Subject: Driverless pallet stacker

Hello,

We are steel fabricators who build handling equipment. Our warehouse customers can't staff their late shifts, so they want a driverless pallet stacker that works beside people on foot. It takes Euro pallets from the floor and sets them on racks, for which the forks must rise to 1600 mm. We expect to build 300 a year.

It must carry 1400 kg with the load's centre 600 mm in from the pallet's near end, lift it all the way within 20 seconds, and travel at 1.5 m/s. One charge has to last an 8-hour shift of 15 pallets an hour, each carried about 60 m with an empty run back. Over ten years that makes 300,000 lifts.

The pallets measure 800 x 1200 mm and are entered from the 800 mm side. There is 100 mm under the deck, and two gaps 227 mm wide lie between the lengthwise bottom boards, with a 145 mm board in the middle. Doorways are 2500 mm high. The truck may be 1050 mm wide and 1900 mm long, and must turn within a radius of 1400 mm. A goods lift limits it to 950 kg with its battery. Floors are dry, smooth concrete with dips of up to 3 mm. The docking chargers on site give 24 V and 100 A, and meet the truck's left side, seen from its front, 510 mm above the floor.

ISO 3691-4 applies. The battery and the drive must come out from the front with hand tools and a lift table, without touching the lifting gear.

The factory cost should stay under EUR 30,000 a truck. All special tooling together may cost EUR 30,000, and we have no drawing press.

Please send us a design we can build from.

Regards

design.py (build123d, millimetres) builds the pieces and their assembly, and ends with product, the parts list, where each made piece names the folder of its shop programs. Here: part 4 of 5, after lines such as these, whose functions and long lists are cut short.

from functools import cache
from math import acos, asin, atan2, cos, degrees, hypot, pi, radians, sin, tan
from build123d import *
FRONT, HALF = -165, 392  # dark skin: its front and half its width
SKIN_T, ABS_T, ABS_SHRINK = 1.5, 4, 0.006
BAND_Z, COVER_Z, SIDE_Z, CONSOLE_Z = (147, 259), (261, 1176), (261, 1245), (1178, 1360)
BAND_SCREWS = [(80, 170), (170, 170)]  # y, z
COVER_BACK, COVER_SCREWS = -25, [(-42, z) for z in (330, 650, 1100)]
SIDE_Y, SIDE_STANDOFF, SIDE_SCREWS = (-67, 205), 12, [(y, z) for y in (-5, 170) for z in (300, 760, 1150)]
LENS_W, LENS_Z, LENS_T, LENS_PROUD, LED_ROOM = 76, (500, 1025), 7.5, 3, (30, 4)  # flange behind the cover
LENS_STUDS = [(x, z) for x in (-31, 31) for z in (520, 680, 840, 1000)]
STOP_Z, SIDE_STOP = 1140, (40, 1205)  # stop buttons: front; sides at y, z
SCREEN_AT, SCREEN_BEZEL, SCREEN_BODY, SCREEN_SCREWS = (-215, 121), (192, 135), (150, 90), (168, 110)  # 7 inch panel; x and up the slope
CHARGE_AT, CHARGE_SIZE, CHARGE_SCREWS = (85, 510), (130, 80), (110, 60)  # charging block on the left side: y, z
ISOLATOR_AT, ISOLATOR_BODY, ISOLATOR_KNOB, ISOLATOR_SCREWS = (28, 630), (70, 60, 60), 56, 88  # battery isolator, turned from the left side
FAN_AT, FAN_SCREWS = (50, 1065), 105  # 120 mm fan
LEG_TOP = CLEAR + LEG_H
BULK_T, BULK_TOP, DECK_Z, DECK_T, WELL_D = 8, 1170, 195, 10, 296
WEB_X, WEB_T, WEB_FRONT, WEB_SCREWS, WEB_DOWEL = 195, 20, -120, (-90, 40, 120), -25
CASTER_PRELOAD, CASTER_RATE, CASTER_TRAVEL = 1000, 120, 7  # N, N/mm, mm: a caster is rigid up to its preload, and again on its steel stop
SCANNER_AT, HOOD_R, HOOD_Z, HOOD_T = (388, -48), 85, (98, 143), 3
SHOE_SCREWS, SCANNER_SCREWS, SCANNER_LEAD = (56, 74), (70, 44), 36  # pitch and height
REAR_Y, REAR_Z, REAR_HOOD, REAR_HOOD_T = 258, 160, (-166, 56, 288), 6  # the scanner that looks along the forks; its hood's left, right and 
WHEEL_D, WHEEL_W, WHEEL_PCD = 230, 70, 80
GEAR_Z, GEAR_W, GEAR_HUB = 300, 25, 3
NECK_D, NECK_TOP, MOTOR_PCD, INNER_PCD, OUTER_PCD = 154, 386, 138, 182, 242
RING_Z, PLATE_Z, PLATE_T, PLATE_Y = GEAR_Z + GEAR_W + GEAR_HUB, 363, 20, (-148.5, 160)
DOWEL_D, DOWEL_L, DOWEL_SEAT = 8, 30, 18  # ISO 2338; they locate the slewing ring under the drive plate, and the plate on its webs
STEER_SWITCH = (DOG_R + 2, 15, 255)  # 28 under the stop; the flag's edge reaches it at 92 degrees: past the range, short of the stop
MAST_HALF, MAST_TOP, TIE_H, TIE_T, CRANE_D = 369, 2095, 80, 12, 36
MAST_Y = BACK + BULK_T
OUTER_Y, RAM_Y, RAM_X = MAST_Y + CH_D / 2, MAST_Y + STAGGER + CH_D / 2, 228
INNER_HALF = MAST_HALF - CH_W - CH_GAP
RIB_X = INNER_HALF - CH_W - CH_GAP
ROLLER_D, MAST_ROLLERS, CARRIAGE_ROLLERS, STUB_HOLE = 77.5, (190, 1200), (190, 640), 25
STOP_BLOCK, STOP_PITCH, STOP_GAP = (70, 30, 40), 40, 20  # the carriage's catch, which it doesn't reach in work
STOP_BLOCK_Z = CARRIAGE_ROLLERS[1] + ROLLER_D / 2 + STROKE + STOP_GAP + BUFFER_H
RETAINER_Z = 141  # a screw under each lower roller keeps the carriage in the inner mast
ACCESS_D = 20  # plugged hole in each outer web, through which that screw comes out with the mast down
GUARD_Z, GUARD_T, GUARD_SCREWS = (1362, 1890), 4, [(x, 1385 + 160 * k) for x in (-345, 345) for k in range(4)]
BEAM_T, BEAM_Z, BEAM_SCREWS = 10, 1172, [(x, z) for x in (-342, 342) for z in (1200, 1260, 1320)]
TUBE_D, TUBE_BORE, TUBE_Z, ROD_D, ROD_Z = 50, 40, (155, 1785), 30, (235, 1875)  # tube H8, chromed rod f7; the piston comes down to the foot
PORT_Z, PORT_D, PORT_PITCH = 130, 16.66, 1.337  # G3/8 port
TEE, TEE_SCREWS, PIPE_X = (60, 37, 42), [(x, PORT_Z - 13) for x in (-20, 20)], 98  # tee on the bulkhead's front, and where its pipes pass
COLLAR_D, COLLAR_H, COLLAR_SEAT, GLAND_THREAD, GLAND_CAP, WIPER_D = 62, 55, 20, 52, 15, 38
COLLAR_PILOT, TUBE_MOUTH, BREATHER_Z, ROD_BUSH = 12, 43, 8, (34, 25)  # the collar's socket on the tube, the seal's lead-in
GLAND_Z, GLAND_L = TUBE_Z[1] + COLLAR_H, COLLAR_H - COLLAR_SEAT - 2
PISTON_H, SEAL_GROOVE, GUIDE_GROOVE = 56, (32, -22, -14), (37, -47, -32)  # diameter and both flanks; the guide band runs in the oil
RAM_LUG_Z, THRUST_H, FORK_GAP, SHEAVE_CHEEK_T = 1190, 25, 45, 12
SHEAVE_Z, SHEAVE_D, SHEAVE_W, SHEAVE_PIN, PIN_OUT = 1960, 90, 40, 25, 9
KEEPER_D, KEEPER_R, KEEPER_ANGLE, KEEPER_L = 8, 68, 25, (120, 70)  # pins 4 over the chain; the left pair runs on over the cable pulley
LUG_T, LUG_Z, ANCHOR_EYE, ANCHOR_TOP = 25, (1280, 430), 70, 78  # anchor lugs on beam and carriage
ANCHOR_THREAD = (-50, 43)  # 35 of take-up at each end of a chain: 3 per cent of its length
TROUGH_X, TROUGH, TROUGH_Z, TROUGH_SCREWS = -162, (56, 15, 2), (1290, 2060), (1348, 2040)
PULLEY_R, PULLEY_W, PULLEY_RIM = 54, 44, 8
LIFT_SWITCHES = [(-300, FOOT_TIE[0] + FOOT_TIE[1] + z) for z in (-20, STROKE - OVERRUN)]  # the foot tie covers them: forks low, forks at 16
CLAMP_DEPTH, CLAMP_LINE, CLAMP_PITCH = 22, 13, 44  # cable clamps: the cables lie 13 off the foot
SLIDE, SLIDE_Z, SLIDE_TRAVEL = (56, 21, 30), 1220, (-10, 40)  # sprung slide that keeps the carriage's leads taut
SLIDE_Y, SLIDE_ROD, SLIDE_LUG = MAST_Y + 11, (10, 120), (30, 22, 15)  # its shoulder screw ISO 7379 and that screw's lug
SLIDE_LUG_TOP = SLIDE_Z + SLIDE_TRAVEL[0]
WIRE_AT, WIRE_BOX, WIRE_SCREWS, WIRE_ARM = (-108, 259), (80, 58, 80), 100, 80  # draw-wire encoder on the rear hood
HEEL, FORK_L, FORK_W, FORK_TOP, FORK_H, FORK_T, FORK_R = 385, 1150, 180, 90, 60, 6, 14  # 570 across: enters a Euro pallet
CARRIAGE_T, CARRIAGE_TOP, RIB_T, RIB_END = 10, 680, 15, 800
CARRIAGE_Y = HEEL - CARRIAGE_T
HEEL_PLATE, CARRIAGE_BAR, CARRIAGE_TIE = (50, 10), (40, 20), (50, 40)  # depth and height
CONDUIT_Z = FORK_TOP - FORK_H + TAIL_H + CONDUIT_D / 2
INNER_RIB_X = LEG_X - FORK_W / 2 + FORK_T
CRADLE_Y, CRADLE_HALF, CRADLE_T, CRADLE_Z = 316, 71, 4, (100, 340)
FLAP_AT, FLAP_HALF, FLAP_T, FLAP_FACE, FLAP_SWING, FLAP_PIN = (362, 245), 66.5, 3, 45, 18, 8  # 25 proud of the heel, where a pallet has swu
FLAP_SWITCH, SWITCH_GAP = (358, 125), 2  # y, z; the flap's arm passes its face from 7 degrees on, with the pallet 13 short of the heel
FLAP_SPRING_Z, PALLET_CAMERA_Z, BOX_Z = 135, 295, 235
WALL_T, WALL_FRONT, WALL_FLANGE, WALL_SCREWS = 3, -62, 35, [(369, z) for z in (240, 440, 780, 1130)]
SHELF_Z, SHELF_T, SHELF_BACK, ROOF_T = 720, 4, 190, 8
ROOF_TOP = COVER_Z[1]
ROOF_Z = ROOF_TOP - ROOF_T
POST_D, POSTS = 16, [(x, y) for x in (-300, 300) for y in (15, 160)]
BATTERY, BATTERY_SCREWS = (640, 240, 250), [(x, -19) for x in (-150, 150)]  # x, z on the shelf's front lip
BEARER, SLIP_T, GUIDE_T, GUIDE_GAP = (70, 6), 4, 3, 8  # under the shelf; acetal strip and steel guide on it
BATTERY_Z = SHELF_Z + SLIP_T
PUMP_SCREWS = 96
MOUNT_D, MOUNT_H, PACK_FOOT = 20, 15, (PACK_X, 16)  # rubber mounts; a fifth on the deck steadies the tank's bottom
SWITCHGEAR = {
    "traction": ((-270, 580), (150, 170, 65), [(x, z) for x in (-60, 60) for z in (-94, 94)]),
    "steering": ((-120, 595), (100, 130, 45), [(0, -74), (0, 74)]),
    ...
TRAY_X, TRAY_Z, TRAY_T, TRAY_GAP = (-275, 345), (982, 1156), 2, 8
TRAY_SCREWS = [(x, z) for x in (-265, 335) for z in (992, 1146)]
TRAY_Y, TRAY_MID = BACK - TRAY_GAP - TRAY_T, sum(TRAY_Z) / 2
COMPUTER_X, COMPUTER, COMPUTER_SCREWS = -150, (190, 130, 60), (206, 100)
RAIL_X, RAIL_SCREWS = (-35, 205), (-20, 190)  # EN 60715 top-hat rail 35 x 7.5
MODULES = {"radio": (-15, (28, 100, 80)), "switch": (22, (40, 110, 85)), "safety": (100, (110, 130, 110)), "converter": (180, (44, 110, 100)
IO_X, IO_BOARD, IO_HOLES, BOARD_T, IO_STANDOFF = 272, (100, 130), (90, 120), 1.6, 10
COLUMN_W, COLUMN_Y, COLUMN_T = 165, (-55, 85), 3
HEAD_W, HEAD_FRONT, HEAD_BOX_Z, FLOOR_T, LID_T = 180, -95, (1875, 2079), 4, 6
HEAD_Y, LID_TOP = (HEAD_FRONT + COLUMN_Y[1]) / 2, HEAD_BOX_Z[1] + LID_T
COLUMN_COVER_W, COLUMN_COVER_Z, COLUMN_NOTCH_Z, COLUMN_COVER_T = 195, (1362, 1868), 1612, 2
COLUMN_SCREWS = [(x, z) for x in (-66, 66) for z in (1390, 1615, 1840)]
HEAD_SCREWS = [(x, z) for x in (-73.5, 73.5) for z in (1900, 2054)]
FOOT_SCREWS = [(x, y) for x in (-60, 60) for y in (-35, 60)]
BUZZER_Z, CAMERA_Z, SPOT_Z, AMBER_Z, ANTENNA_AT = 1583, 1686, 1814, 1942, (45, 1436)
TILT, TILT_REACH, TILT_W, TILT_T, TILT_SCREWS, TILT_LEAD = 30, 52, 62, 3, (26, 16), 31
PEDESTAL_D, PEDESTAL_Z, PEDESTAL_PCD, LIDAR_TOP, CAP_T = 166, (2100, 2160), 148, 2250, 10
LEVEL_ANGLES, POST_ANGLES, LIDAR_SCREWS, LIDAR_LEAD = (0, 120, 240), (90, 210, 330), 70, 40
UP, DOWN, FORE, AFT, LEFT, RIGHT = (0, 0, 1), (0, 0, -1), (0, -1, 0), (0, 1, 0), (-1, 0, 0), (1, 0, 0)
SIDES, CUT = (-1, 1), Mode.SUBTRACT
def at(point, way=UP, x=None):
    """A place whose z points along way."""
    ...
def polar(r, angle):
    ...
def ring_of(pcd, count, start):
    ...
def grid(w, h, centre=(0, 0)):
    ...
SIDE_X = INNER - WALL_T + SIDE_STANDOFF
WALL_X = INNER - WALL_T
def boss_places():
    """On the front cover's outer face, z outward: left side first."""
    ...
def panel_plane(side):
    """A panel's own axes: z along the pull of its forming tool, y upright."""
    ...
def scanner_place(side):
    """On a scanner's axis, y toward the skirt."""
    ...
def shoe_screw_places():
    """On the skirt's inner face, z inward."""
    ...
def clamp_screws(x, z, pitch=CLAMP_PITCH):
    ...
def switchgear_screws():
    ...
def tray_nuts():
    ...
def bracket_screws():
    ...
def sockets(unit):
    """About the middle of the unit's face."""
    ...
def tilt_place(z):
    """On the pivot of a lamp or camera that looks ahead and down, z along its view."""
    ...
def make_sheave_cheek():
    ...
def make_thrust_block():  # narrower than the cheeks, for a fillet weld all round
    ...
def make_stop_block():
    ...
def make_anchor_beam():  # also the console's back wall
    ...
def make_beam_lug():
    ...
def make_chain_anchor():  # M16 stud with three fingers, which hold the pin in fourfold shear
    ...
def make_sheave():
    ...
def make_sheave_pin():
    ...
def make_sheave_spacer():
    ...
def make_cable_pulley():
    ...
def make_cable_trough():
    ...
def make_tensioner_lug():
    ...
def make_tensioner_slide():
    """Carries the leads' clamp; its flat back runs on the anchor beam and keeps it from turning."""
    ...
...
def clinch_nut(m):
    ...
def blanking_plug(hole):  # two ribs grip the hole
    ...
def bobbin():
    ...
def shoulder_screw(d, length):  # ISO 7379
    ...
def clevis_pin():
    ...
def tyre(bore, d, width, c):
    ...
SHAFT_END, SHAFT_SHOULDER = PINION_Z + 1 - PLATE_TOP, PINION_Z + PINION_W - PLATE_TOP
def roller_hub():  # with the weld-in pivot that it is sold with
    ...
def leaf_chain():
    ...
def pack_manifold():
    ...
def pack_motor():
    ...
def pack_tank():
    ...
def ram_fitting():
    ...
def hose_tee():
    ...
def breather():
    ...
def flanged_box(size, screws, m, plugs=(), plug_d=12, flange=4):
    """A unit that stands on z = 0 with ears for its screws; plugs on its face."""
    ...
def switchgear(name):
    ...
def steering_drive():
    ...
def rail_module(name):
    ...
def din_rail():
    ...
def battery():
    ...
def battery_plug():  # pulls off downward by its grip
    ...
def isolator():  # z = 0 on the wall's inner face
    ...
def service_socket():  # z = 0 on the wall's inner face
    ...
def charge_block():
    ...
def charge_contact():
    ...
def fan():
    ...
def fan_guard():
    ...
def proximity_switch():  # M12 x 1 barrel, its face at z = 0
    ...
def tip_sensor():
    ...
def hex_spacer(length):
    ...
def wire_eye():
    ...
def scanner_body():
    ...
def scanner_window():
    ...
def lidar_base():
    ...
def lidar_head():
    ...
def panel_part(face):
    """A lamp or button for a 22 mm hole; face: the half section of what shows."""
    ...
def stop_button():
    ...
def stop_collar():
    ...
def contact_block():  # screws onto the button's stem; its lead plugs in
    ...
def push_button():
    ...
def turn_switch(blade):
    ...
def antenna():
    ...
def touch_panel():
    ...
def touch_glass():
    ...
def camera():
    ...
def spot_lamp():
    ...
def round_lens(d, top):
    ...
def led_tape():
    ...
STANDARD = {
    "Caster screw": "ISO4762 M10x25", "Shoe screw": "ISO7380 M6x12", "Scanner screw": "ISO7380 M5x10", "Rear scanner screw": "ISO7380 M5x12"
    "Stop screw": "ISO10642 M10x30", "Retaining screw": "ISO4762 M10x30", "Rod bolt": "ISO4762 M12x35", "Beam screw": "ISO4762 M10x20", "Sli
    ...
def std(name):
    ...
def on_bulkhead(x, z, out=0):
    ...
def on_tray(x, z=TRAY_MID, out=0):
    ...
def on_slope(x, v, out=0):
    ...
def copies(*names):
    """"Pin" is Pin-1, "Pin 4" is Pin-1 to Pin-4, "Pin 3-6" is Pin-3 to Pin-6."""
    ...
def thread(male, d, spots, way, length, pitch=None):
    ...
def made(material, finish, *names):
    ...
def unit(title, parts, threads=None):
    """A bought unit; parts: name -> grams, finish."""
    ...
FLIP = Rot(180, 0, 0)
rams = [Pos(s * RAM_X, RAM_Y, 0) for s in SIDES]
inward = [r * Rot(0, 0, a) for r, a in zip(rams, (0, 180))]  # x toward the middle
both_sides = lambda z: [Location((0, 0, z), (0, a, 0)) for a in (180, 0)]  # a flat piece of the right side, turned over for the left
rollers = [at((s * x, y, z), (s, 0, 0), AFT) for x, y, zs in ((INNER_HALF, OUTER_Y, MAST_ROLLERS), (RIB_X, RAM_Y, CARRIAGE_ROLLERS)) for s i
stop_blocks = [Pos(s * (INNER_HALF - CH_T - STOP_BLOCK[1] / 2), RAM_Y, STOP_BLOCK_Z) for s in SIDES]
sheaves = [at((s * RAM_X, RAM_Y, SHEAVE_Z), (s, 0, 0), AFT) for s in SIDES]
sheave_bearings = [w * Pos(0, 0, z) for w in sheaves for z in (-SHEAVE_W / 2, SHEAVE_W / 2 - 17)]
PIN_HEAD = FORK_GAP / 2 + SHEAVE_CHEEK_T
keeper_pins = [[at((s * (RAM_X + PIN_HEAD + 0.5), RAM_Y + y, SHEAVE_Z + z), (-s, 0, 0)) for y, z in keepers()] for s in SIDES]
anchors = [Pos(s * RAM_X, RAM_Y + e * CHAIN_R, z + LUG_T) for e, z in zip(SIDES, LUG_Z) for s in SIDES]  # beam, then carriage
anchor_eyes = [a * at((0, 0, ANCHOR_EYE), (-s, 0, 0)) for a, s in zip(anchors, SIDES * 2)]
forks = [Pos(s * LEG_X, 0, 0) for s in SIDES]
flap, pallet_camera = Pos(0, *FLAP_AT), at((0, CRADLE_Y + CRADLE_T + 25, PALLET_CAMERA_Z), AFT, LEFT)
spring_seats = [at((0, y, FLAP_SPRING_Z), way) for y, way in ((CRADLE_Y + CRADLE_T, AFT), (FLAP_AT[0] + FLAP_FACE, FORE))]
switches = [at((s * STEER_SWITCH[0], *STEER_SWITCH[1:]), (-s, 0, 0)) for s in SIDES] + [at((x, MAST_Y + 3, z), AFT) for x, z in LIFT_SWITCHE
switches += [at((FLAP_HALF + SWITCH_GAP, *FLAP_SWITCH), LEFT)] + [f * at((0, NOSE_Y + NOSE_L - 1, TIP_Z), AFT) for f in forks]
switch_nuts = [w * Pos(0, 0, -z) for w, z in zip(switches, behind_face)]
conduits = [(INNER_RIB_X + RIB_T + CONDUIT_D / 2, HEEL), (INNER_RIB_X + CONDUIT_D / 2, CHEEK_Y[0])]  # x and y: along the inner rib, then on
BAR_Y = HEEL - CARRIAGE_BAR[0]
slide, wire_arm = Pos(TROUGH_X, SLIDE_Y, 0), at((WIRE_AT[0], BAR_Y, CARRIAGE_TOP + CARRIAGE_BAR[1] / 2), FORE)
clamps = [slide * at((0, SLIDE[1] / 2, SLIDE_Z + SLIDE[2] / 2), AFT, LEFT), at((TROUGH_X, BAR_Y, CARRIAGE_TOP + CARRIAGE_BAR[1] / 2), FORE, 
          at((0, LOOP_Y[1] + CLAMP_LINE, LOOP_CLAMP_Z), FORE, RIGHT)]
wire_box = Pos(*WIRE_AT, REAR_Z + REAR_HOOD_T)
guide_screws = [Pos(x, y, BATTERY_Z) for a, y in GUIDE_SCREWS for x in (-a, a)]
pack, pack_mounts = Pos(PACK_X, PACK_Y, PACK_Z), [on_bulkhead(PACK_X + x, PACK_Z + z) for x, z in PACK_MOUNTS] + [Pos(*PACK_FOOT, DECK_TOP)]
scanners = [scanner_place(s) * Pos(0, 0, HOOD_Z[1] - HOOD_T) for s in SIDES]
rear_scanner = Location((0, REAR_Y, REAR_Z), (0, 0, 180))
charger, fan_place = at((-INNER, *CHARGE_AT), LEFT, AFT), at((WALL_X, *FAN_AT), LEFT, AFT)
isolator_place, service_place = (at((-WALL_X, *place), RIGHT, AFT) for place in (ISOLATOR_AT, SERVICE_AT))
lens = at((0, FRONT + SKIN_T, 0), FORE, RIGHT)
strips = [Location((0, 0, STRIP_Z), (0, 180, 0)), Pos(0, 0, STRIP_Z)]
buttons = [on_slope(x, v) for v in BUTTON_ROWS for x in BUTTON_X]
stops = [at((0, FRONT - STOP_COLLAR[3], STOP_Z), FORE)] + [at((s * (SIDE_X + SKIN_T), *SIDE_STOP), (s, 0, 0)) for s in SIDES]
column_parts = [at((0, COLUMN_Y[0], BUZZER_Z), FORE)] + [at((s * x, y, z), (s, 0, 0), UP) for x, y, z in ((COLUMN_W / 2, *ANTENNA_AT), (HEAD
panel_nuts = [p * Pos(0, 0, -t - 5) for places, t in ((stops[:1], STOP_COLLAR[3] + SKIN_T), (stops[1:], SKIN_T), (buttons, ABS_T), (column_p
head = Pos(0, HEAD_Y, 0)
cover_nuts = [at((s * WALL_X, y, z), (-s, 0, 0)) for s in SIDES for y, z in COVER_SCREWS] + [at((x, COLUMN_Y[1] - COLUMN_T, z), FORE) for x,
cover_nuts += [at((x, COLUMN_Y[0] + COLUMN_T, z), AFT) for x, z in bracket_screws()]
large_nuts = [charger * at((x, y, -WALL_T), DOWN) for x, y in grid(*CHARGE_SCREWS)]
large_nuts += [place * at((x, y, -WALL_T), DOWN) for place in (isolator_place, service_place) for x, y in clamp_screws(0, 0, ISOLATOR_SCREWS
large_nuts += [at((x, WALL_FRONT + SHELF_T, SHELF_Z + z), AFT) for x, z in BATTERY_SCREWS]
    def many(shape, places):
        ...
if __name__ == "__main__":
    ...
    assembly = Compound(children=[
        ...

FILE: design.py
        *many(make_sheave_cheek(), [r * Pos(e * (FORK_GAP + SHEAVE_CHEEK_T) / 2, 0, SHEAVE_Z) for r in rams for e in SIDES]),  # Sheave cheek
        *many(make_thrust_block(), [r * Pos(0, 0, ROD_Z[1]) for r in rams]),  # Thrust block
        *many(roller_hub(), rollers),  # Mast roller hub
        *many(tyre(55.2, ROLLER_D, 23, 2), [r * Pos(0, 0, 18.5) for r in rollers]),  # Mast roller
        *many(make_stop_block(), stop_blocks),  # Stop block
        *many(std("Stop screw"), [at((s * INNER_HALF, RAM_Y + e * STOP_PITCH / 2, STOP_BLOCK_Z + STOP_BLOCK[2] / 2), (s, 0, 0)) for s in SIDES for e in SIDES]),  # Stop screw
        *many(std("Retaining screw"), [at((s * INNER_HALF, RAM_Y, RETAINER_Z), (s, 0, 0)) for s in SIDES]),  # Retaining screw
        *many(blanking_plug(ACCESS_D), [at((s * MAST_HALF, RAM_Y, RETAINER_Z), (s, 0, 0)) for s in SIDES]),  # Access plug
        *many(make_sheave(), sheaves),  # Sheave
        *many(ring(25, 37, 17), sheave_bearings),  # Sheave inner ring
        *many(ring(37.2, 62, 17), sheave_bearings),  # Sheave outer ring
        *many(make_sheave_spacer(), [w * Pos(0, 0, 17 - SHEAVE_W / 2) for w in sheaves]),  # Sheave spacer
        *many(ring(25.2, 35, 2), [w * Pos(0, 0, z) for w in sheaves for z in (-SHEAVE_W / 2 - 2, SHEAVE_W / 2)]),  # Sheave shim
        *many(make_sheave_pin(), [w * Pos(0, 0, -PIN_HEAD) for w in sheaves]),  # Sheave pin
        *many(round_bar(5, 60), [w * at((-30, 0, PIN_HEAD - SHEAVE_CHEEK_T / 2), RIGHT) for w in sheaves]),  # Cheek pin
        *many(round_bar(KEEPER_D, KEEPER_L[0]), keeper_pins[0]),  # Long keeper pin
        *many(round_bar(KEEPER_D, KEEPER_L[1]), keeper_pins[1]),  # Keeper pin
        at((PIN_HEAD + PIN_OUT - RAM_X, RAM_Y, SHEAVE_Z), RIGHT) * shoulder_screw(12, PULLEY_W + 1),  # Pulley screw-1
        at((TROUGH_X, RAM_Y, SHEAVE_Z), RIGHT) * make_cable_pulley(),  # Cable pulley-1
        *many(make_ram_tube(), [r * Pos(0, 0, TUBE_Z[0]) for r in rams]),  # Ram tube
        *many(make_ram_foot(), [r * Pos(0, 0, LEG_TOP) for r in inward]),  # Ram foot
        *many(make_ram_collar(), [r * Pos(0, 0, TUBE_Z[1]) for r in inward]),  # Ram collar
        *many(breather(), [r * at((COLLAR_D / 2, 0, TUBE_Z[1] + BREATHER_Z), RIGHT) for r in inward]),  # Breather
        *many(make_ram_lug(), [r * Pos(0, 0, RAM_LUG_Z) for r in rams]),  # Ram lug
        *many(make_ram_gland(), [r * Pos(0, 0, GLAND_Z) for r in rams]),  # Ram gland
        *many(u_cup(), [r * Pos(0, 0, ROD_Z[0] + SEAL_GROOVE[2] - 7) for r in rams]),  # Piston seal
        *many(ring(GUIDE_GROOVE[0], TUBE_BORE - 0.05, GUIDE_GROOVE[2] - GUIDE_GROOVE[1] - 0.2), [r * Pos(0, 0, ROD_Z[0] + GUIDE_GROOVE[1]) for r in rams]),  # Guide band
        *many(ring(ROD_D + 0.05, *ROD_BUSH), [r * Pos(0, 0, GLAND_Z + GLAND_CAP - 5 - ROD_BUSH[1]) for r in rams]),  # Rod bush
        *many(make_stop_sleeve(), [r * Pos(0, 0, ROD_Z[0]) for r in rams]),  # Stop sleeve
        *many(ring(ROD_D - 1, WIPER_D, 7), [r * Pos(0, 0, GLAND_Z + GLAND_CAP - 5) for r in rams]),  # Wiper
        *many(make_piston_rod(), [r * Pos(0, 0, ROD_Z[0]) for r in rams]),  # Piston rod
        *many(make_piston(), [r * Pos(0, 0, ROD_Z[0]) for r in rams]),  # Piston
        *many(std("Rod bolt"), [r * Pos(0, 0, ROD_Z[1] + THRUST_H - 12.5) for r in rams]),  # Rod bolt
        *many(ram_fitting(), [at((s * (RAM_X - TUBE_D / 2 + 4), RAM_Y, PORT_Z), (-s, 0, 0)) for s in SIDES]),  # Burst valve
        hose_tee(),  # Hose tee-1
        *many(std("Tee screw"), [on_bulkhead(x, z, TEE[1]) for x, z in TEE_SCREWS]),  # Tee screw
        Pos(0, MAST_Y, 0) * make_anchor_beam(),  # Anchor beam-1
        *many(make_beam_lug(), [a * Pos(0, 0, -LUG_T) for a in anchors[:2]]),  # Beam lug
        *many(std("Beam screw"), [at((x, MAST_Y - BEAM_T, z), FORE) for x, z in BEAM_SCREWS]),  # Beam screw
        *many(std("Ram screw"), [at((s * RAM_X, MAST_Y - BEAM_T, RAM_LUG_Z + 10), FORE) for s in SIDES]),  # Ram screw
        *many(make_chain_anchor(), anchors),  # Chain anchor
        *many(nut(16, 24, 14.8), [a * Pos(0, 0, -LUG_T - 14.8) for a in anchors]),  # Anchor nut
        *many(nut(16, 24, 8), anchors),  # Anchor lock nut
        *many(leaf_chain(), [a * Pos(0, 0, ANCHOR_EYE) for a in anchors]),  # Leaf chain
        *many(clevis_pin(), anchor_eyes),  # Anchor pin
        *many(circlip(5, 11, 0.7), [e * Pos(0, 0, 15.22) for e in anchor_eyes]),  # Anchor clip
        Pos(TROUGH_X, MAST_Y, 0) * make_cable_trough(),  # Cable trough-1
        *many(std("Trough screw"), [at((TROUGH_X, MAST_Y + TROUGH[2], z), AFT) for z in TROUGH_SCREWS]),  # Trough screw
        slide * Pos(0, 0, SLIDE_LUG_TOP) * make_tensioner_lug(),  # Tensioner lug-1
        slide * Pos(0, 0, SLIDE_LUG_TOP) * shoulder_screw(*SLIDE_ROD),  # Tensioner rod-1
        slide * Pos(0, 0, SLIDE_Z) * make_tensioner_slide(),  # Tensioner slide-1
        slide * Pos(0, 0, SLIDE_Z + SLIDE[2]) * make_tensioner_spring(),  # Tensioner spring-1
        *many(std("Slide screw"), [clamps[0] * Pos(x, y, CLAMP_DEPTH) for x, y in clamp_screws(0, 0)]),  # Slide screw
        wire_box * flanged_box(WIRE_BOX, clamp_screws(0, 0, WIRE_SCREWS), 5),  # Draw wire encoder-1
        *many(std("Wire encoder screw"), [wire_box * Pos(x, y, 4) for x, y in clamp_screws(0, 0, WIRE_SCREWS)]),  # Wire encoder screw
        Pos(0, MAST_Y, 0) * make_mast_guard(),  # Mast guard-1
        *many(ring(6.4, 18, 1.6), [at((x, MAST_Y - GUARD_T, z), FORE) for x, z in GUARD_SCREWS]),  # Guard washer
        *many(std("Guard screw"), [at((x, MAST_Y - GUARD_T - 1.6, z), FORE) for x, z in GUARD_SCREWS]),  # Guard screw
        # carriage
        *many(make_fork(), forks),  # Fork
        *many(make_nose_plate(), [f * Pos(0, NOSE_Y, FORK_TOP - FORK_T) for f in forks]),  # Nose plate
        *many(make_nose_band(), [f * Pos(0, NOSE_Y, FORK_TOP - FORK_T) for f in forks]),  # Nose band
        *many(tip_sensor(), switches[5:]),  # Fork tip sensor
        *many(make_fork_conduit(), [at((s * x, y, CONDUIT_Z), AFT) for x, y in conduits for s in SIDES]),  # Fork conduit
        *many(make_heel_plate(), [f * Pos(0, CARRIAGE_Y, FORK_TOP - FORK_T) for f in forks]),  # Heel plate
        Pos(0, BAR_Y, CARRIAGE_TOP) * make_carriage_bar(),  # Carriage bar-1
        wire_arm * hex_spacer(WIRE_ARM),  # Wire arm-1
        wire_arm * Pos(0, 0, WIRE_ARM) * wire_eye(),  # Wire eye-1
        *many(make_outer_rib(), [Pos(s * (RIB_X - RIB_T / 2), 0, 0) for s in SIDES]),  # Outer rib
        *many(make_inner_rib(), [Pos(s * (INNER_RIB_X + RIB_T / 2), 0, 0) for s in SIDES]),  # Inner rib
        Pos(0, HEEL, 0) * make_carriage_plate(),  # Carriage plate-1
        Pos(0, CRADLE_Y + 5 + CARRIAGE_TIE[0] / 2, 60) * make_carriage_tie(),  # Carriage tie-1
        *many(make_carriage_lug(), [a * Location((0, 0, -LUG_T / 2), (0, turn, 0)) for a, turn in zip(anchors[2:], (180, 0))]),  # Carriage lug
        make_sensor_cradle(),  # Sensor cradle-1
        flap * make_pallet_flap(),  # Pallet flap-1
        flap * at((0, 0, 0), RIGHT) * make_flap_pin(),  # Flap pin-1
        *many(ring(8.4, 16, 4), [flap * at((s * (FLAP_HALF + 0.25), 0, 0), (s, 0, 0)) for s in SIDES]),  # Flap spacer
        *many(circlip(6, 12, 0.7), [flap * at((s * (CRADLE_HALF + CRADLE_T + 0.25), 0, 0), (s, 0, 0)) for s in SIDES]),  # Flap clip
        spring_seats[0] * make_flap_spring(),  # Flap spring-1
        *many(make_spring_seat(), spring_seats),  # Spring seat
        spring_seats[0] * Pos(0, 0, -CRADLE_T) * FLIP * std("Spring seat screw"),  # Spring seat screw-1
        spring_seats[1] * Pos(0, 0, -FLAP_T) * round_bar(5, 10),  # Flap stud-1
        pallet_camera * camera(),  # Pallet camera-1
        pallet_camera * round_lens(44, 24.5),  # Pallet camera window-1
        *many(std("Pallet camera screw"), [at((s * 20, CRADLE_Y, PALLET_CAMERA_Z - 15), FORE) for s in SIDES]),  # Pallet camera screw
        at((0, CRADLE_Y, BOX_Z), FORE, RIGHT) * flanged_box((80, 64, 34), [(s * 48, 0) for s in SIDES], 4),  # Junction box-1
        *many(std("Box screw"), [at((s * 48, CRADLE_Y - 4, BOX_Z), FORE) for s in SIDES]),  # Box screw
        *many(proximity_switch(), switches[:4]),  # Proximity switch
        switches[4] * proximity_switch(),  # Flap switch-1
        *many(nut(12, 18, 6), switch_nuts),  # Switch nut
        # power
        pack * pack_manifold(),  # Pump manifold-1
        pack * pack_motor(),  # Pump motor-1
        *many(std("Pump screw"), [pack * Pos(x, y, 58) for x, y in grid(PUMP_SCREWS, PUMP_SCREWS)]),  # Pump screw
        pack * pack_tank(),  # Oil tank-1
        *many(bobbin(), pack_mounts),  # Pack mount
        *many(std("Pack screw"), [m * Pos(0, 0, MOUNT_H + 5) for m in pack_mounts]),  # Pack screw
        on_bulkhead(*SWITCHGEAR["traction"][0]) * switchgear("traction"),  # Traction drive-1
        on_bulkhead(*SWITCHGEAR["steering"][0]) * steering_drive(),  # Steering drive-1
        on_bulkhead(*SWITCHGEAR["contactor"][0]) * switchgear("contactor"),  # Main contactor-1
        on_bulkhead(*SWITCHGEAR["charge"][0]) * switchgear("charge"),  # Charge contactor-1
        on_bulkhead(*SWITCHGEAR["feeder"][0]) * switchgear("feeder"),  # Feeder fuses-1
        on_bulkhead(*SWITCHGEAR["fuse"][0]) * switchgear("fuse"),  # Fuse block-1
        on_bulkhead(*SWITCHGEAR["branch"][0]) * switchgear("branch"),  # Branch fuses-1
        *many(std("Switchgear screw"), [on_bulkhead(x, z, 4) for x, z in switchgear_screws()]),  # Switchgear screw
        isolator_place * isolator(),  # Isolator-1
        *many(std("Isolator screw"), [isolator_place * Pos(x, y, 4) for x, y in clamp_screws(0, 0, ISOLATOR_SCREWS)]),  # Isolator screw
        service_place * service_socket(),  # Service socket-1
        *many(std("Socket screw"), [service_place * Pos(x, y, 4) for x, y in clamp_screws(0, 0, ISOLATOR_SCREWS)]),  # Socket screw
        Pos(0, 0, BATTERY_Z) * battery(),  # Battery-1
        Pos(0, 0, BATTERY_Z) * battery_plug(),  # Battery plug-1
        *many(std("Battery screw"), [at((x, WALL_FRONT - 4, SHELF_Z + z), FORE) for x, z in BATTERY_SCREWS]),  # Battery screw
        charger * charge_block(),  # Charging block-1
        *many(charge_contact(), [charger * Pos(0, s * 16, 0) for s in SIDES]),  # Charging contact
        *many(std("Charge screw"), [charger * Pos(x, y, 13) for x, y in grid(*CHARGE_SCREWS)]),  # Charge screw
        # upper frame and electronics
        make_side_wall_left(),  # Side wall left-1
        make_side_wall_right(),  # Side wall right-1
        Pos(0, 0, SHELF_Z) * make_battery_shelf(),  # Battery shelf-1
        *many(make_shelf_bearer(), both_sides(SHELF_Z - SHELF_T - BEARER[1] / 2)),  # Shelf bearer
        *many(make_battery_strip(), both_sides(SHELF_Z + SLIP_T / 2)),  # Battery strip
        *many(make_battery_guide(), both_sides(BATTERY_Z + GUIDE_GAP + GUIDE_T / 2)),  # Battery guide
        *many(ring(6.4, 12, GUIDE_GAP), guide_screws),  # Guide spacer
        *many(std("Shelf screw"), [g * Pos(0, 0, GUIDE_GAP + GUIDE_T) for g in guide_screws]),  # Shelf screw
        Pos(0, 0, ROOF_Z) * make_roof(),  # Roof-1
        *many(make_console_post(), [Pos(x, y, ROOF_TOP) for x, y in POSTS]),  # Console post
        *many(std("Wall screw"), [on_bulkhead(s * x, z, WALL_T) for s in SIDES for x, z in WALL_SCREWS]),  # Wall screw
        *many(ring(5, 7.1, SIDE_STANDOFF), [at((s * WALL_X, y, z), (s, 0, 0)) for s in SIDES for y, z in SIDE_SCREWS]),  # Cover standoff
        *many(clinch_nut(4), [fan_place * at((x, y, -WALL_T), DOWN) for x, y in grid(FAN_SCREWS, FAN_SCREWS)] + [on_tray(x, z, -TRAY_T) * FLIP for x, z in tray_nuts()]),  # Small clinch nut
        *many(clinch_nut(5), cover_nuts),  # Clinch nut
        *many(clinch_nut(6), large_nuts),  # Large clinch nut
        fan_place * fan(),  # Fan-1
        fan_place * Pos(0, 0, 25) * fan_guard(),  # Fan guard-1
        *many(std("Fan screw"), [fan_place * Pos(x, y, 26.5) for x, y in grid(FAN_SCREWS, FAN_SCREWS)]),  # Fan screw
        Pos(0, TRAY_Y + TRAY_T, 0) * make_electronics_plate(),  # Electronics plate-1
        *many(ring(6.4, 12, TRAY_GAP), [on_bulkhead(x, z) for x, z in TRAY_SCREWS]),  # Plate spacer
        *many(std("Electronics screw"), [on_tray(x, z) for x, z in TRAY_SCREWS]),  # Electronics screw
        on_tray(COMPUTER_X) * flanged_box(COMPUTER, grid(*COMPUTER_SCREWS), 4, sockets("computer").values()),  # Navigation computer-1
        *many(std("Computer screw"), [on_tray(x, z, 4) for x, z in grid(*COMPUTER_SCREWS, (COMPUTER_X, TRAY_MID))]),  # Computer screw
        on_tray(0) * din_rail(),  # Mounting rail-1
        *many(std("Rail screw"), [on_tray(x, out=1) for x in RAIL_SCREWS]),  # Rail screw
        on_tray(MODULES["radio"][0]) * rail_module("radio"),  # Radio-1
        on_tray(MODULES["switch"][0]) * rail_module("switch"),  # Network switch-1
        on_tray(MODULES["safety"][0]) * rail_module("safety"),  # Safety controller-1
        on_tray(MODULES["converter"][0]) * rail_module("converter"),  # Converter-1
        *many(ring(3, 4.2, IO_STANDOFF), [on_tray(x, z, -TRAY_T) for x, z in grid(*IO_HOLES, (IO_X, TRAY_MID))]),  # Board standoff
        on_tray(IO_X, out=IO_STANDOFF - TRAY_T) * make_io_board(),  # IO board-1
        *many(std("Board screw"), [on_tray(x, z, IO_STANDOFF - TRAY_T + BOARD_T) for x, z in grid(*IO_HOLES, (IO_X, TRAY_MID))]),  # Board screw
        # scanners
        *many(make_scanner_hood(), [scanner_place(s) for s in SIDES]),  # Scanner hood
        *many(make_hood_ring(), [scanner_place(s) for s in SIDES]),  # Hood ring
        *many(make_scanner_shoe(), [scanner_place(s) for s in SIDES]),  # Scanner shoe
        *many(std("Shoe screw"), shoe_screw_places()),  # Shoe screw
        *many(scanner_body(), scanners + [rear_scanner]),  # Safety scanner
        *many(scanner_window(), scanners + [rear_scanner]),  # Scanner window
        *many(std("Scanner screw"), [s * Pos(x, y, HOOD_T) for s in scanners for x, y in grid(*SCANNER_SCREWS)]),  # Scanner screw
        *many(std("Rear scanner screw"), [rear_scanner * Pos(x, y, REAR_HOOD_T) for x, y in grid(*SCANNER_SCREWS)]),  # Rear scanner screw
        # covers
        make_base_band(),  # Base band-1
        *many(std("Band screw"), [at((s * HALF, y, z), (s, 0, 0)) for s in SIDES for y, z in BAND_SCREWS]),  # Band screw
        strips[0] * make_strip_lens(),  # Strip lens left-1
        strips[1] * make_strip_lens(),  # Strip lens right-1
        *many(led_tape(), strips),  # LED tape
        make_front_cover(),  # Front cover-1
        *many(std("Front cover screw"), [at((s * HALF, y, z), (s, 0, 0)) for s in SIDES for y, z in COVER_SCREWS]),  # Front cover screw
        panel_plane(-1).location * make_orange_panel_left(),  # Orange panel left-1
        panel_plane(1).location * make_orange_panel_right(),  # Orange panel right-1
        *many(make_panel_boss(), boss_places()),  # Panel boss
        *many(std("Panel screw"), [b * Pos(0, 0, -SKIN_T) * FLIP for b in boss_places()]),  # Panel screw
        lens * make_light_lens(),  # Light lens-1
        lens * Pos(0, 0, -LENS_T - BOARD_T) * make_led_board(),  # LED board-1
        *many(round_bar(4, 16), [at((x, FRONT, z), AFT) for x, z in LENS_STUDS]),  # Lens stud
        *many(nut(4, 7, 3.2), [at((x, FRONT + SKIN_T + LENS_T + BOARD_T, z), AFT) for x, z in LENS_STUDS]),  # Lens nut
        make_side_cover_left(),  # Side cover left-1
        make_side_cover_right(),  # Side cover right-1
        *many(std("Side cover screw"), [at((s * (SIDE_X + SKIN_T), y, z), (s, 0, 0)) for s in SIDES for y, z in SIDE_SCREWS]),  # Side cover screw
        *many(stop_button(), stops),  # Stop button
        *many(contact_block(), stops),  # Contact block
        at((0, FRONT, STOP_Z), FORE) * stop_collar(),  # Stop collar-1
        *many(nut(22, 27, 5), panel_nuts),  # Panel nut
        make_console(),  # Console-1
        *many(ring(6.4, 18, 1.6), [Pos(x, y, CONSOLE_Z[1]) for x, y in POSTS]),  # Console washer
        *many(std("Console screw"), [Pos(x, y, CONSOLE_Z[1] + 1.6) for x, y in POSTS]),  # Console screw
        on_slope(*SCREEN_AT) * touch_panel(),  # Touch panel-1
        on_slope(*SCREEN_AT) * touch_glass(),  # Touch glass-1
        *many(std("Screen screw"), [on_slope(x, v, -ABS_T) * FLIP for x, v in grid(*SCREEN_SCREWS, SCREEN_AT)]),  # Screen screw
        *many(turn_switch((30, 2.5)), buttons[:2]),  # Key switch
        buttons[3] * turn_switch((22, 7)),  # Mode selector-1
        *many(push_button(), [buttons[2], buttons[4]]),  # Push button
        buttons[5] * push_button(),  # Start button-1
        # sensor column
        make_column(),  # Column-1
        make_column_back(),  # Column back-1
        Pos(0, 0, ROOF_TOP) * make_column_foot(),  # Column foot-1
        *many(std("Column screw"), [at((x, y, ROOF_Z), DOWN) for x, y in FOOT_SCREWS]),  # Column screw
        head * Pos(0, 0, HEAD_BOX_Z[0] - FLOOR_T) * make_head_floor(),  # Head floor-1
        make_head_box(),  # Head box-1
        make_head_back(),  # Head back-1
        head * Pos(0, 0, HEAD_BOX_Z[1]) * make_head_lid(),  # Head lid-1
        Pos(0, COLUMN_Y[1], 0) * make_column_cover(),  # Column cover-1
        Pos(0, COLUMN_Y[1], 0) * make_head_cover(),  # Head cover-1
        *many(std("Column cover screw"), [at((x, COLUMN_Y[1] + COLUMN_COVER_T, z), AFT) for x, z in COLUMN_SCREWS + HEAD_SCREWS]),  # Column cover screw
        column_parts[0] * panel_part([(21, 0), (21, 9, 3), (9, 9), (9, 5), (0, 5)]),  # Buzzer-1
        *many(antenna(), column_parts[1:3]),  # Antenna
        *many(panel_part([(34, 0), (34, 35, 22), (0, 35)]), column_parts[3:]),  # Amber lamp
        *many(make_tilt_bracket(), [Location((0, COLUMN_Y[0], z), (0, turn, 0)) for z in (CAMERA_Z, SPOT_Z) for turn in (180, 0)]),  # Tilt bracket
        *many(std("Bracket screw"), [at((x, COLUMN_Y[0] - TILT_T, z), FORE) for x, z in bracket_screws()]),  # Bracket screw
        *many(std("Tilt screw"), [tilt_place(z) * at((s * (TILT_W / 2 + TILT_T), 0, 0), (s, 0, 0)) for s in SIDES for z in (CAMERA_Z, SPOT_Z)]),  # Tilt screw
        tilt_place(CAMERA_Z) * camera(),  # Depth camera-1
        tilt_place(CAMERA_Z) * round_lens(44, 24.5),  # Depth camera window-1
        tilt_place(SPOT_Z) * spot_lamp(),  # Blue spot lamp-1
        tilt_place(SPOT_Z) * round_lens(52, 32),  # Blue spot lens-1
        *many(nut(6, 10, 5.2), [head * Pos(*polar(PEDESTAL_PCD / 2, a), z) for z in (PEDESTAL_Z[0] - 5.2, LID_TOP, HEAD_BOX_Z[1] - 5.2) for a in LEVEL_ANGLES]),  # Levelling nut
        head * Pos(0, 0, PEDESTAL_Z[0]) * make_lidar_pedestal(),  # Lidar pedestal-1
        *many(round_bar(6, 45), [head * at((*polar(PEDESTAL_PCD / 2, a), PEDESTAL_Z[0] + 14), DOWN) for a in LEVEL_ANGLES]),  # Levelling stud
        head * Pos(0, 0, PEDESTAL_Z[1]) * lidar_base(),  # Lidar-1

        head * Pos(0, 0, PEDESTAL_Z[1]) * lidar_head(),  # Lidar window-1
        *many(std("Lidar screw"), [head * at((0, s * LIDAR_SCREWS / 2, PEDESTAL_Z[1] - 8), DOWN) for s in SIDES]),  # Lidar screw
        *many(hex_spacer(LIDAR_TOP - CAP_T - PEDESTAL_Z[1]), [head * Pos(*polar(PEDESTAL_PCD / 2, a), PEDESTAL_Z[1]) for a in POST_ANGLES]),  # Cap post
        head * Pos(0, 0, LIDAR_TOP - CAP_T) * make_lidar_cap(),  # Lidar cap-1
        *many(std("Cap screw"), [head * Pos(*polar(PEDESTAL_PCD / 2, a), LIDAR_TOP) for a in POST_ANGLES]),  # Cap screw
    ])

    DARK, ORANGE, ZINC, STEEL, BLACK, GREY = "#35373b paint", "#e0601c plastic", "zinc steel", "steel", "black plastic", "grey paint"
    RED_WIRE, BLACK_WIRE, SIGNAL, DATA = "red plastic", "black rubber", "grey plastic", "green plastic"
    ORIGIN = [(0, 0, 0)]
    M22, M12_FINE = thread(True, 22, ORIGIN, DOWN, 30, 1.5), lambda length: thread(True, 12, ORIGIN, DOWN, length, 1)
    TRUNNIONS = [t for s in SIDES for t in thread(False, 5, [(s * TILT_W / 2, 0, 0)], (-s, 0, 0), 9)]
    CAMERA_THREADS = TRUNNIONS + thread(False, 5, [(s * 20, -15, -25) for s in SIDES], UP, 9)
    SHAFT_THREAD = thread(False, 6, [(0, 0, SHAFT_END)], UP, 16)
    SPACER_THREADS = thread(True, 6, ORIGIN, DOWN, 12) + thread(False, 6, [(0, 0, 80)], DOWN, 14)

    def one(name, title, grams, finish, threads=None):
        return unit(title, {name: (grams, finish)}, threads and {name: threads})

    pieces = {
        **made("structural steel S355", DARK, "Sole", "Sole pad", "Ram eye", "Leg cheek", "Leg bridge", "Outer upright left", "Outer upright right", "Top tie", "Inner upright left",
               "Inner upright right", "Head bar", "Foot tie", "Sheave cheek", "Thrust block", "Anchor beam", "Beam lug", "Fork", "Nose plate", "Heel plate", "Outer rib", "Inner rib", "Carriage plate",
               "Carriage tie", "Carriage lug", "Carriage bar", "Bogie plate", "Ram tube", "Ram foot", "Ram collar", "Ram lug"),
        **made("mild steel S235", DARK, "Bulkhead", "Deck", "Skirt", "Drive web", "Steering stop", "Drive plate", "Side wall left", "Side wall right", "Battery shelf", "Roof", "Console post",
               "Scanner hood", "Scanner shoe", "Hood ring", "Column", "Column back", "Column foot", "Head floor", "Head box", "Head back", "Head lid", "Tilt bracket", "Pallet flap",
               "Nose band", "Sensor cradle", "Fork conduit", "Rear hood", "Shelf bearer", "Battery guide", "Tensioner lug", "Loop bracket"),
        **made("steel DC01", DARK, "Front cover", "Base band", "Column cover", "Head cover", "Cable trough"),
        **made("steel DC01", ORANGE.replace("plastic", "paint"), "Side cover left", "Side cover right"),
        **made("mild steel S235", ZINC, "Stop block", "Steering dog", "Roller spacer", "Steering flag", "Sheave spacer", "Flap pin", "Spring seat", "Panel boss"),
        **made("structural steel S355", "blackened steel", "Stop sleeve"),
        **made("steel C45", "blackened steel", "Ring gear"),
        **made("alloy steel 42CrMo4", "blackened steel", "Bogie pivot", "Roller axle", "Sheave", "Sheave pin", "Chain anchor", "Pinion"),
        **made("steel C45", "chrome", "Piston rod"),
        **made("cast iron", "blackened steel", "Ram gland", "Piston"),
        **made("galvanised steel DX51D", ZINC, "Electronics plate", "Caster shim"),
        **made("aluminium 6061-T6", DARK, "Lidar pedestal", "Lidar cap"),
        **made("spring steel", STEEL, "Flap spring", "Tensioner spring"),
        **made("acetal (POM)", BLACK, "Cable pulley", "Tensioner slide", "Battery strip"),
        **made("ABS", ORANGE, "Orange panel left", "Orange panel right"),
        **made("ABS", DARK.replace("paint", "plastic"), "Console"),
        **made("PC", "clear", "Mast guard"),
        **made("acrylic", "#2a7dff plastic", "Light lens"),
        **{name: {"folder": "strip_lens", "material": "acrylic", "finish": finish}
           for name, finish in (("Strip lens left", "#dfe3df plastic"), ("Strip lens right", "#a8f5b4 plastic"))},
        **made("FR4", "green plastic", "IO board", "LED board"),
        **{name: {"bought": size, "finish": "blackened steel" if "Cap" in name or "Console" in name else ZINC} for name, size in STANDARD.items()},
        **{name: {"bought": size} for name, size in {
            "Roller inner ring": "BEARING 6204", "Roller outer ring": "BEARING 6204", "Anchor nut": "ISO4032 M16", "Anchor lock nut": "ISO4035 M16",
            "Anchor clip": "DIN6799 5", "Flap clip": "DIN6799 6", "Small clinch nut": "CLINCH M4", "Clinch nut": "CLINCH M5", "Large clinch nut": "CLINCH M6", "Switch nut": "ISO4035 M12x1",
            "Cover standoff": "STANDOFF M5x12", "Board standoff": "STANDOFF M3x10", "Flap stud": "STUD M5x10", "Dowel": f"ISO2338 {DOWEL_D}x{DOWEL_L}",
            "Lens nut": "ISO4032 M4", "Levelling nut": "ISO4032 M6"}.items()},
        "Lens stud": {"bought": "STUD M4x16", "finish": DARK},  # their flush heads are painted with the cover
        # running gear
        **unit("helical bevel gearbox 24:1, 450 N m peak, oil filled", {"Gearbox case": (16500, GREY), "Gearbox input": (900, STEEL), "Gearbox layshaft": (1600, STEEL), "Wheel shaft": (3900, STEEL),
               "Taper cup": (100, STEEL), "Taper cone": (170, STEEL), "Shaft seal": (20, BLACK)},
               {"Gearbox case": thread(False, 10, [(x, y, GEAR_Z) for x, y in ring_of(INNER_PCD, 8, 22.5)], DOWN, 21) + thread(False, 8, [(x, y, NECK_TOP) for x, y in ring_of(MOTOR_PCD, 4, 45)], DOWN, 18),
                "Wheel shaft": thread(False, 12, [(x, y, -10) for x, y in ring_of(WHEEL_PCD, 5, 0)], UP, 16)}),
        **unit("drive wheel 230 x 70, polyurethane 92 Shore A on iron", {"Wheel centre": (4300, GREY), "Drive tyre": (1100, "#2b2b2b plastic")}),
        **unit("brushless traction motor 24 V 1.5 kW 3000 rpm with 10 N m spring brake, monitored hand release and two-channel safety encoder",
               {"Traction stator": (8500, "black paint"), "Traction rotor": (3900, STEEL), "Traction brake": (1900, ZINC), "Brake release lever": (210, "red paint"), "Traction encoder": (250, BLACK)}),
        **unit("sealed four-point slewing ring 154 x 270 x 35, with two dowel holes", {"Slewing inner ring": (4400, STEEL), "Slewing outer ring": (5200, STEEL)},
               {"Slewing outer ring": thread(False, 12, [(x, y, PLATE_Z - RING_Z) for x, y in ring_of(OUTER_PCD, 8, 22.5)], DOWN, 34)}),
        **unit("planetary reducer 40:1 and its servo motor 24 V 400 W", {"Steering reducer": (2100, "aluminium"), "Steering shaft": (1100, STEEL), "Steering stator": (1100, "black paint"),
               "Steering rotor": (450, STEEL)}, {"Steering shaft": SHAFT_THREAD}),
        **unit("two-channel absolute multiturn safety encoder 24 V with load bearing", {"Steering encoder": (600, "aluminium"), "Encoder shaft": (400, STEEL)}, {"Encoder shaft": SHAFT_THREAD}),
        **unit(f"stabiliser swivel castor 124 x 60, polyurethane, 600 kg, preload {CASTER_PRELOAD} N, {CASTER_RATE} N/mm, steel stop after {CASTER_TRAVEL} mm",
               {"Caster plate": (1200, ZINC), "Caster fork": (1900, "black paint"), "Caster hub": (1400, GREY), "Caster tyre": (350, "#2b2b2b plastic")}),
        **unit("load roller 84 x 70 for bearings 6204, polyurethane cast on a primed steel core", {"Roller core": (920, STEEL), "Roller tyre": (190, "#c8781e plastic")}),
        **one("Pivot bush", "flanged plain bush ISO 3547 20 x 23 x 11.5, steel lined with PTFE", 12, STEEL),
        **one("Roller washer", "shim ring DIN 988 20 x 28 x 1.5", 4, STEEL), **one("Pivot shim", "shim ring DIN 988 20 x 28 x 1", 2, STEEL),
        **one("Pivot pin", "spring pin ISO 8752 5 x 50", 5, STEEL), **one("Axle pin", "spring pin ISO 8752 5 x 36", 4, STEEL),
        **one("Pinion washer", "washer 6.4 x 30 x 3", 16, ZINC), **one("Caster washer", "wedge-lock washer 10.7 x 16.6 x 2.5", 2, ZINC),
        # mast
        **unit("combined mast roller 77.5 with weld-in pivot and shim-set side-thrust roller", {"Mast roller hub": (570, STEEL), "Mast roller": (410, STEEL)}),
        **unit("ball bearing 6305-2RS", {"Sheave inner ring": (80, STEEL), "Sheave outer ring": (150, STEEL)}),
        **one("Sheave shim", "support washer DIN 988 25 x 35 x 2", 7, STEEL), **one("Cheek pin", "spring pin ISO 8752 5 x 60", 6, STEEL),
        **one("Long keeper pin", "spring pin ISO 8752 8 x 120", 27, STEEL), **one("Keeper pin", "spring pin ISO 8752 8 x 70", 16, STEEL),
        **one("Leaf chain", "leaf chain LH1044, 67 kN", 1500, "blackened steel"), **one("Anchor pin", "anchor pin 6 x 35 for leaf chain LH1044, hardened", 8, STEEL),
        **one("Buffer", "rubber buffer 25 x 15 with stud M6", 12, "black rubber", thread(True, 6, ORIGIN, DOWN, 10)),
        **one("Pulley screw", "shoulder screw ISO 7379 12 x 45", 60, "blackened steel", thread(True, 10, ORIGIN, DOWN, 16)),
        **one("Tensioner rod", "shoulder screw ISO 7379 10 x 120", 88, "blackened steel", thread(True, 8, ORIGIN, DOWN, 13)),
        **one("Wire eye", "draw wire end fitting M6", 6, STEEL, thread(True, 6, ORIGIN, DOWN, 10)),
        **one("Guard washer", "washer ISO 7093 6.4 x 18", 3, ZINC), **one("Console washer", "black washer ISO 7093 6.4 x 18", 3, "blackened steel"),
        **one("Access plug", "ribbed blanking plug for a 20 hole", 2, "black rubber"), **one("Flap spacer", "spacer 8.4 x 16 x 4, nylon", 1, "white plastic"),
        **one("Levelling stud", "threaded stud DIN 976 M6 x 45", 8, ZINC, thread(True, 6, ORIGIN, UP, 45)),
        **one("Cap post", "hexagon spacer M6 x 80, male and female", 50, "blackened steel", SPACER_THREADS),
        **one("Wire arm", "hexagon spacer M6 x 80, male and female, zinc plated", 50, ZINC, SPACER_THREADS),
        # hydraulics
        **unit("hydraulic power pack 24 V 2.2 kW, 7.5 l/min, relief valve 150 bar, check valve, proportional lowering valve, pressure sensor, 4 l tank with oil",
               {"Pump manifold": (4800, "aluminium"), "Pump motor": (8200, "black paint"), "Oil tank": (4200, "white plastic")},
               {"Pump manifold": thread(False, 6, [(x, y, 50) for x, y in grid(PUMP_SCREWS, PUMP_SCREWS)], DOWN, 16)}),
        **one("Pack mount", "rubber mount 20 x 15, M6 stud and M6 thread", 14, "black rubber", thread(True, 6, ORIGIN, DOWN, 6) + thread(False, 6, [(0, 0, 15)], DOWN, 9)),
        **one("Burst valve", "hose burst valve G3/8 in a straight fitting with bonded seal, 250 bar", 90, ZINC, thread(True, PORT_D, ORIGIN, DOWN, 11, PORT_PITCH)),
        **one("Hose tee", "hydraulic tee block G3/8, 250 bar", 600, ZINC),
        **one("Piston seal", "U-cup piston seal 40 x 32 x 7, polyurethane, 400 bar", 4, "blue rubber"), **one("Wiper", "rod wiper 30 x 38 x 7, NBR", 4, "black rubber"),
        **one("Guide band", "piston guide band 15 x 1.5, PTFE and bronze, cut from the roll", 8, "#7a5c3c plastic"),
        **one("Rod bush", "plain bush ISO 3547 30 x 34 x 25, steel lined with PTFE", 37, STEEL),
        **one("Breather", "sintered bronze breather M5", 2, "brass", thread(True, 5, ORIGIN, DOWN, 4)),
        # power
        **unit("lithium iron phosphate battery 24 V 180 Ah, 300 A continuous, 500 A for 10 s, with protection board, thermistors, handles and plug DIN 43589 320 A",
               {"Battery": (60000, "#27408b paint"), "Battery plug": (600, BLACK)}),
        **one("Fuse block", "main fuse 355 A in a covered holder", 200, BLACK), **one("Isolator", "lockable battery isolator switch 24 V 400 A", 550, BLACK),
        **one("Main contactor", "safety contactor 400 A with mirror contact and precharge resistor, coil 24 V", 800, BLACK), **one("Charge contactor", "contactor 150 A, coil 24 V", 400, BLACK),
        **one("Feeder fuses", "two-way fuse holder, each way under its own cover, with fuses of 160 A and 125 A", 180, BLACK),
        **one("Branch fuses", "two-way fuse holder with fuses of 63 A and 15 A", 80, BLACK),
        **one("Traction drive", "servo drive 24 V 200 A with safe torque off, brake output and minus bar", 1900, "aluminium"),
        **one("Steering drive", "servo drive 24 V 60 A with safe torque off", 700, "aluminium"),
        **unit("charging contact block 24 V 100 A with shrouded studs and docking sensor", {"Charging block": (380, BLACK), "Charging contact": (70, "copper")}),
        **one("Service socket", "charger socket 24 V 120 A, touch-proof and keyed, with pilot contact and flap", 300, BLACK),
        **one("Earthing strap", "antistatic drag strap 14 x 80", 5, "black rubber"),
        **one("Cable bush", "push-in cable grommet for a 20 hole", 1, "black rubber"), **one("Hose bush", "push-in grommet for a 32 hole", 2, "black rubber"),
        **one("Cable clamp", "cable clamp for two cables of 6, polypropylene", 15, BLACK), **one("Loop clamp", "cable clamp for three cores of 9 and two leads of 6, polypropylene", 20, BLACK),
        # controls
        **one("Navigation computer", "fanless computer 24 V 35 W with inertial sensor and CAN", 1600, "aluminium"),
        **one("Safety controller", "safety controller 24 V 8 W with speed and position monitor", 900, "yellow plastic"), **one("Network switch", "PoE network switch 24 V 5 W", 350, GREY),
        **one("Radio", "WLAN client, PoE 4 W", 250, GREY), **one("Converter", "isolated DC converter 24 V to 24 V 240 W with remote on and off, short-circuit proof", 800, "aluminium"),
        **one("Mounting rail", "top-hat rail EN 60715 35 x 7.5 x 240", 80, ZINC), **one("Plate spacer", "spacer 6.4 x 12 x 8", 2, "aluminium"),
        **one("Guide spacer", "steel spacer 6.4 x 12 x 8", 5, ZINC),
        **one("Fan", "fan 120 x 25, 24 V 3 W", 150, BLACK), **one("Fan guard", "wire finger guard 120", 30, ZINC), **one("Junction box", "sensor junction box 24 V, 4 ports M8", 150, BLACK),
        # sensors, lamps and buttons
        **unit("safety laser scanner 275 degrees, 24 V 4 W", {"Safety scanner": (520, "#202124 paint"), "Scanner window": (150, "#101012 plastic")},
               {"Safety scanner": thread(False, 5, [(x, y, 0) for x, y in grid(*SCANNER_SCREWS)], DOWN, 9)}),
        **unit("3D navigation lidar, PoE 8 W", {"Lidar": (400, "black paint"), "Lidar window": (430, "#8c1420 plastic")}, {"Lidar": thread(False, 5, [(0, s * LIDAR_SCREWS / 2, 0) for s in SIDES], UP, 10)}),
        **unit("depth camera, PoE 6 W", {"Depth camera": (420, "#55585c paint"), "Depth camera window": (10, "#101012 plastic")}, {"Depth camera": CAMERA_THREADS}),
        **unit("pallet camera, PoE 6 W", {"Pallet camera": (420, "#55585c paint"), "Pallet camera window": (10, "#101012 plastic")}, {"Pallet camera": CAMERA_THREADS}),
        **unit("blue LED spot lamp 24 V 6 W", {"Blue spot lamp": (260, "black paint"), "Blue spot lens": (20, "#2a7dff plastic")}, {"Blue spot lamp": TRUNNIONS}),
        **unit("7 inch touch panel, PoE 7 W", {"Touch panel": (550, BLACK), "Touch glass": (50, "#7fb2dc plastic")},
               {"Touch panel": thread(False, 4, [(x, y, 0) for x, y in grid(*SCREEN_SCREWS)], UP, 6.5)}),
        **one("Draw wire encoder", "two-channel draw wire encoder 2000 mm, 24 V", 550, "aluminium"),
        **one("Proximity switch", "inductive proximity sensor M12, 24 V, range 4, flush", 30, STEEL, M12_FINE(70)),
        **one("Flap switch", "inductive proximity sensor M12, 24 V, range 4, flush", 30, STEEL, M12_FINE(70)),
        **one("Fork tip sensor", "photoelectric sensor M12, 24 V", 25, STEEL, M12_FINE(50)),
        **one("Safety edge", "self-adhesive pressure-sensitive safety edge 16 x 10", 90, "black rubber"), **one("LED tape", "green LED tape 24 V 3 W, 8 wide", 8, "white plastic"),
        **one("Stop button", "emergency stop button 22 mm", 40, "#d3301c plastic", M22), **one("Stop collar", "guard collar 60 for a stop button", 15, "#5a4a44 plastic"),
        **one("Contact block", "contact block for a stop button, two break contacts, 24 V, with plug", 35, BLACK, thread(False, 22, [(0, 0, -18)], DOWN, 12, 1.5)),
        **one("Key switch", "key switch 22 mm, 24 V", 60, STEEL, M22), **one("Mode selector", "selector switch 22 mm, 24 V", 45, "#9a9c9e plastic", M22),
        **one("Push button", "push button 22 mm, 24 V", 35, "#9a9c9e plastic", M22), **one("Start button", "push button 22 mm, green, 24 V", 35, "#8fae9a plastic", M22),
        **one("Buzzer", "panel sounder 22 mm, 24 V 0.5 W", 30, "#6c6f73 plastic", M22), **one("Antenna", "WLAN puck antenna, 22 mm stud", 70, "#202124 plastic", M22),
        **one("Amber lamp", "amber LED beacon 22 mm stud, 24 V 2 W", 80, "#ffb020 plastic", M22),
        **one("Panel nut", "panel nut M22 x 1.5", 3, BLACK, thread(False, 22, ORIGIN, UP, 5, 1.5)),
    }
    pieces["Mast roller hub"]["material"] = "structural steel S355"
    pieces["Guide band"]["flexible"] = True
    pieces["Lidar pedestal"]["threads"] = thread(False, 6, [(*polar(PEDESTAL_PCD / 2, a), 0) for a in LEVEL_ANGLES], UP, 16)
    pieces["Chain anchor"]["threads"] = thread(True, 16, [(0, 0, ANCHOR_THREAD[1])], DOWN, ANCHOR_THREAD[1] - ANCHOR_THREAD[0])
    pieces["Drive web"]["threads"] = thread(False, 12, [(-WEB_T / 2, *STEER_SWITCH[1:])], RIGHT, WEB_T, 1)
    pieces["Bulkhead"]["threads"] = thread(False, 12, [(x, 0, z) for x, z in LIFT_SWITCHES], AFT, BULK_T, 1)
    pieces["Inner rib"]["threads"] = thread(False, 12, [(-RIB_T / 2, *FLAP_SWITCH)], RIGHT, RIB_T, 1)
    pieces["Ram collar"]["threads"] = thread(False, GLAND_THREAD, [(0, 0, COLLAR_H)], DOWN, COLLAR_H - COLLAR_SEAT - 4, 1.5)
    pieces["Piston"]["threads"], pieces["Piston rod"]["threads"] = thread(True, 12, [(0, 0, 4)], UP, 18), thread(False, 12, ORIGIN, UP, 26) + thread(False, 12, [(0, 0, ROD_Z[1] - ROD_Z[0])], DOWN, 26)
    pieces["Ram gland"]["threads"] = thread(True, GLAND_THREAD, [(0, 0, -7)], DOWN, GLAND_L - 7, 1.5)

    bodies = {
        "frame": [],
        "steering": copies("Gearbox case", "Taper cup 2", "Shaft seal", "Traction stator", "Traction brake", "Brake release lever", "Traction encoder", "Motor screw 4", "Ring gear",
                           "Steering dog", "Steering flag", "Dog screw 2", "Slewing inner ring", "Gear screw 8"),
        "drive wheel": copies("Wheel shaft", "Taper cone 2", "Wheel centre", "Drive tyre", "Wheel screw 5"),
        "layshaft": copies("Gearbox layshaft"), "traction rotor": copies("Traction rotor", "Gearbox input"),
        "steering pinion": copies("Steering shaft", "Pinion", "Pinion washer", "Pinion screw"), "steering rotor": copies("Steering rotor"),
        "encoder pinion": copies("Encoder shaft", "Pinion-2", "Pinion washer-2", "Pinion screw-2"),
        "inner mast": copies("Inner upright left", "Inner upright right", "Head bar", "Foot tie", "Sheave cheek 4", "Thrust block 2", "Mast roller hub 4", "Stop block 2", "Stop screw 4", "Buffer 5-6",
                             "Retaining screw 2", "Sheave inner ring 4", "Sheave spacer 2", "Sheave shim 4", "Sheave pin 2", "Cheek pin 2", "Long keeper pin 2", "Keeper pin 2", "Pulley screw",
                             "Piston rod 2", "Piston 2", "Piston seal 2", "Guide band 2", "Stop sleeve 2", "Rod bolt 2"),
        "carriage": copies("Fork 2", "Nose plate 2", "Nose band 2", "Fork tip sensor 2", "Outer rib 2", "Inner rib 2", "Carriage plate", "Carriage tie", "Carriage lug 2", "Sensor cradle",
                           "Carriage bar", "Heel plate 2", "Fork conduit 4", "Mast roller hub 5-8", "Chain anchor 3-4", "Anchor nut 3-4", "Anchor lock nut 3-4", "Leaf chain 3-4", "Anchor pin 3-4", "Anchor clip 3-4",
                           "Flap pin", "Flap clip 2", "Flap spacer 2", "Flap spring", "Spring seat", "Spring seat screw", "Pallet camera", "Pallet camera window", "Pallet camera screw 2", "Junction box", "Box screw 2",
                           "Flap switch", "Switch nut 5-7", "Cable clamp-2", "Clamp screw 2", "Wire arm", "Wire eye"),
        "flap": copies("Pallet flap", "Spring seat-2", "Flap stud"), "cable pulley": copies("Cable pulley"), "tensioner": copies("Tensioner slide", "Cable clamp", "Slide screw 2"),
    }

    def hinge(name, on, place, moves=None, **more):
        """About the z of place."""
        return {"name": name, "type": "hinge", "on": on, "moves": moves or name, "at": [round(v, 3) for v in place.position], "axis": [round(v) for v in place.z_axis.direction], **more}

    def pair(k):
        return f"{2 * k - 1}-{2 * k}"
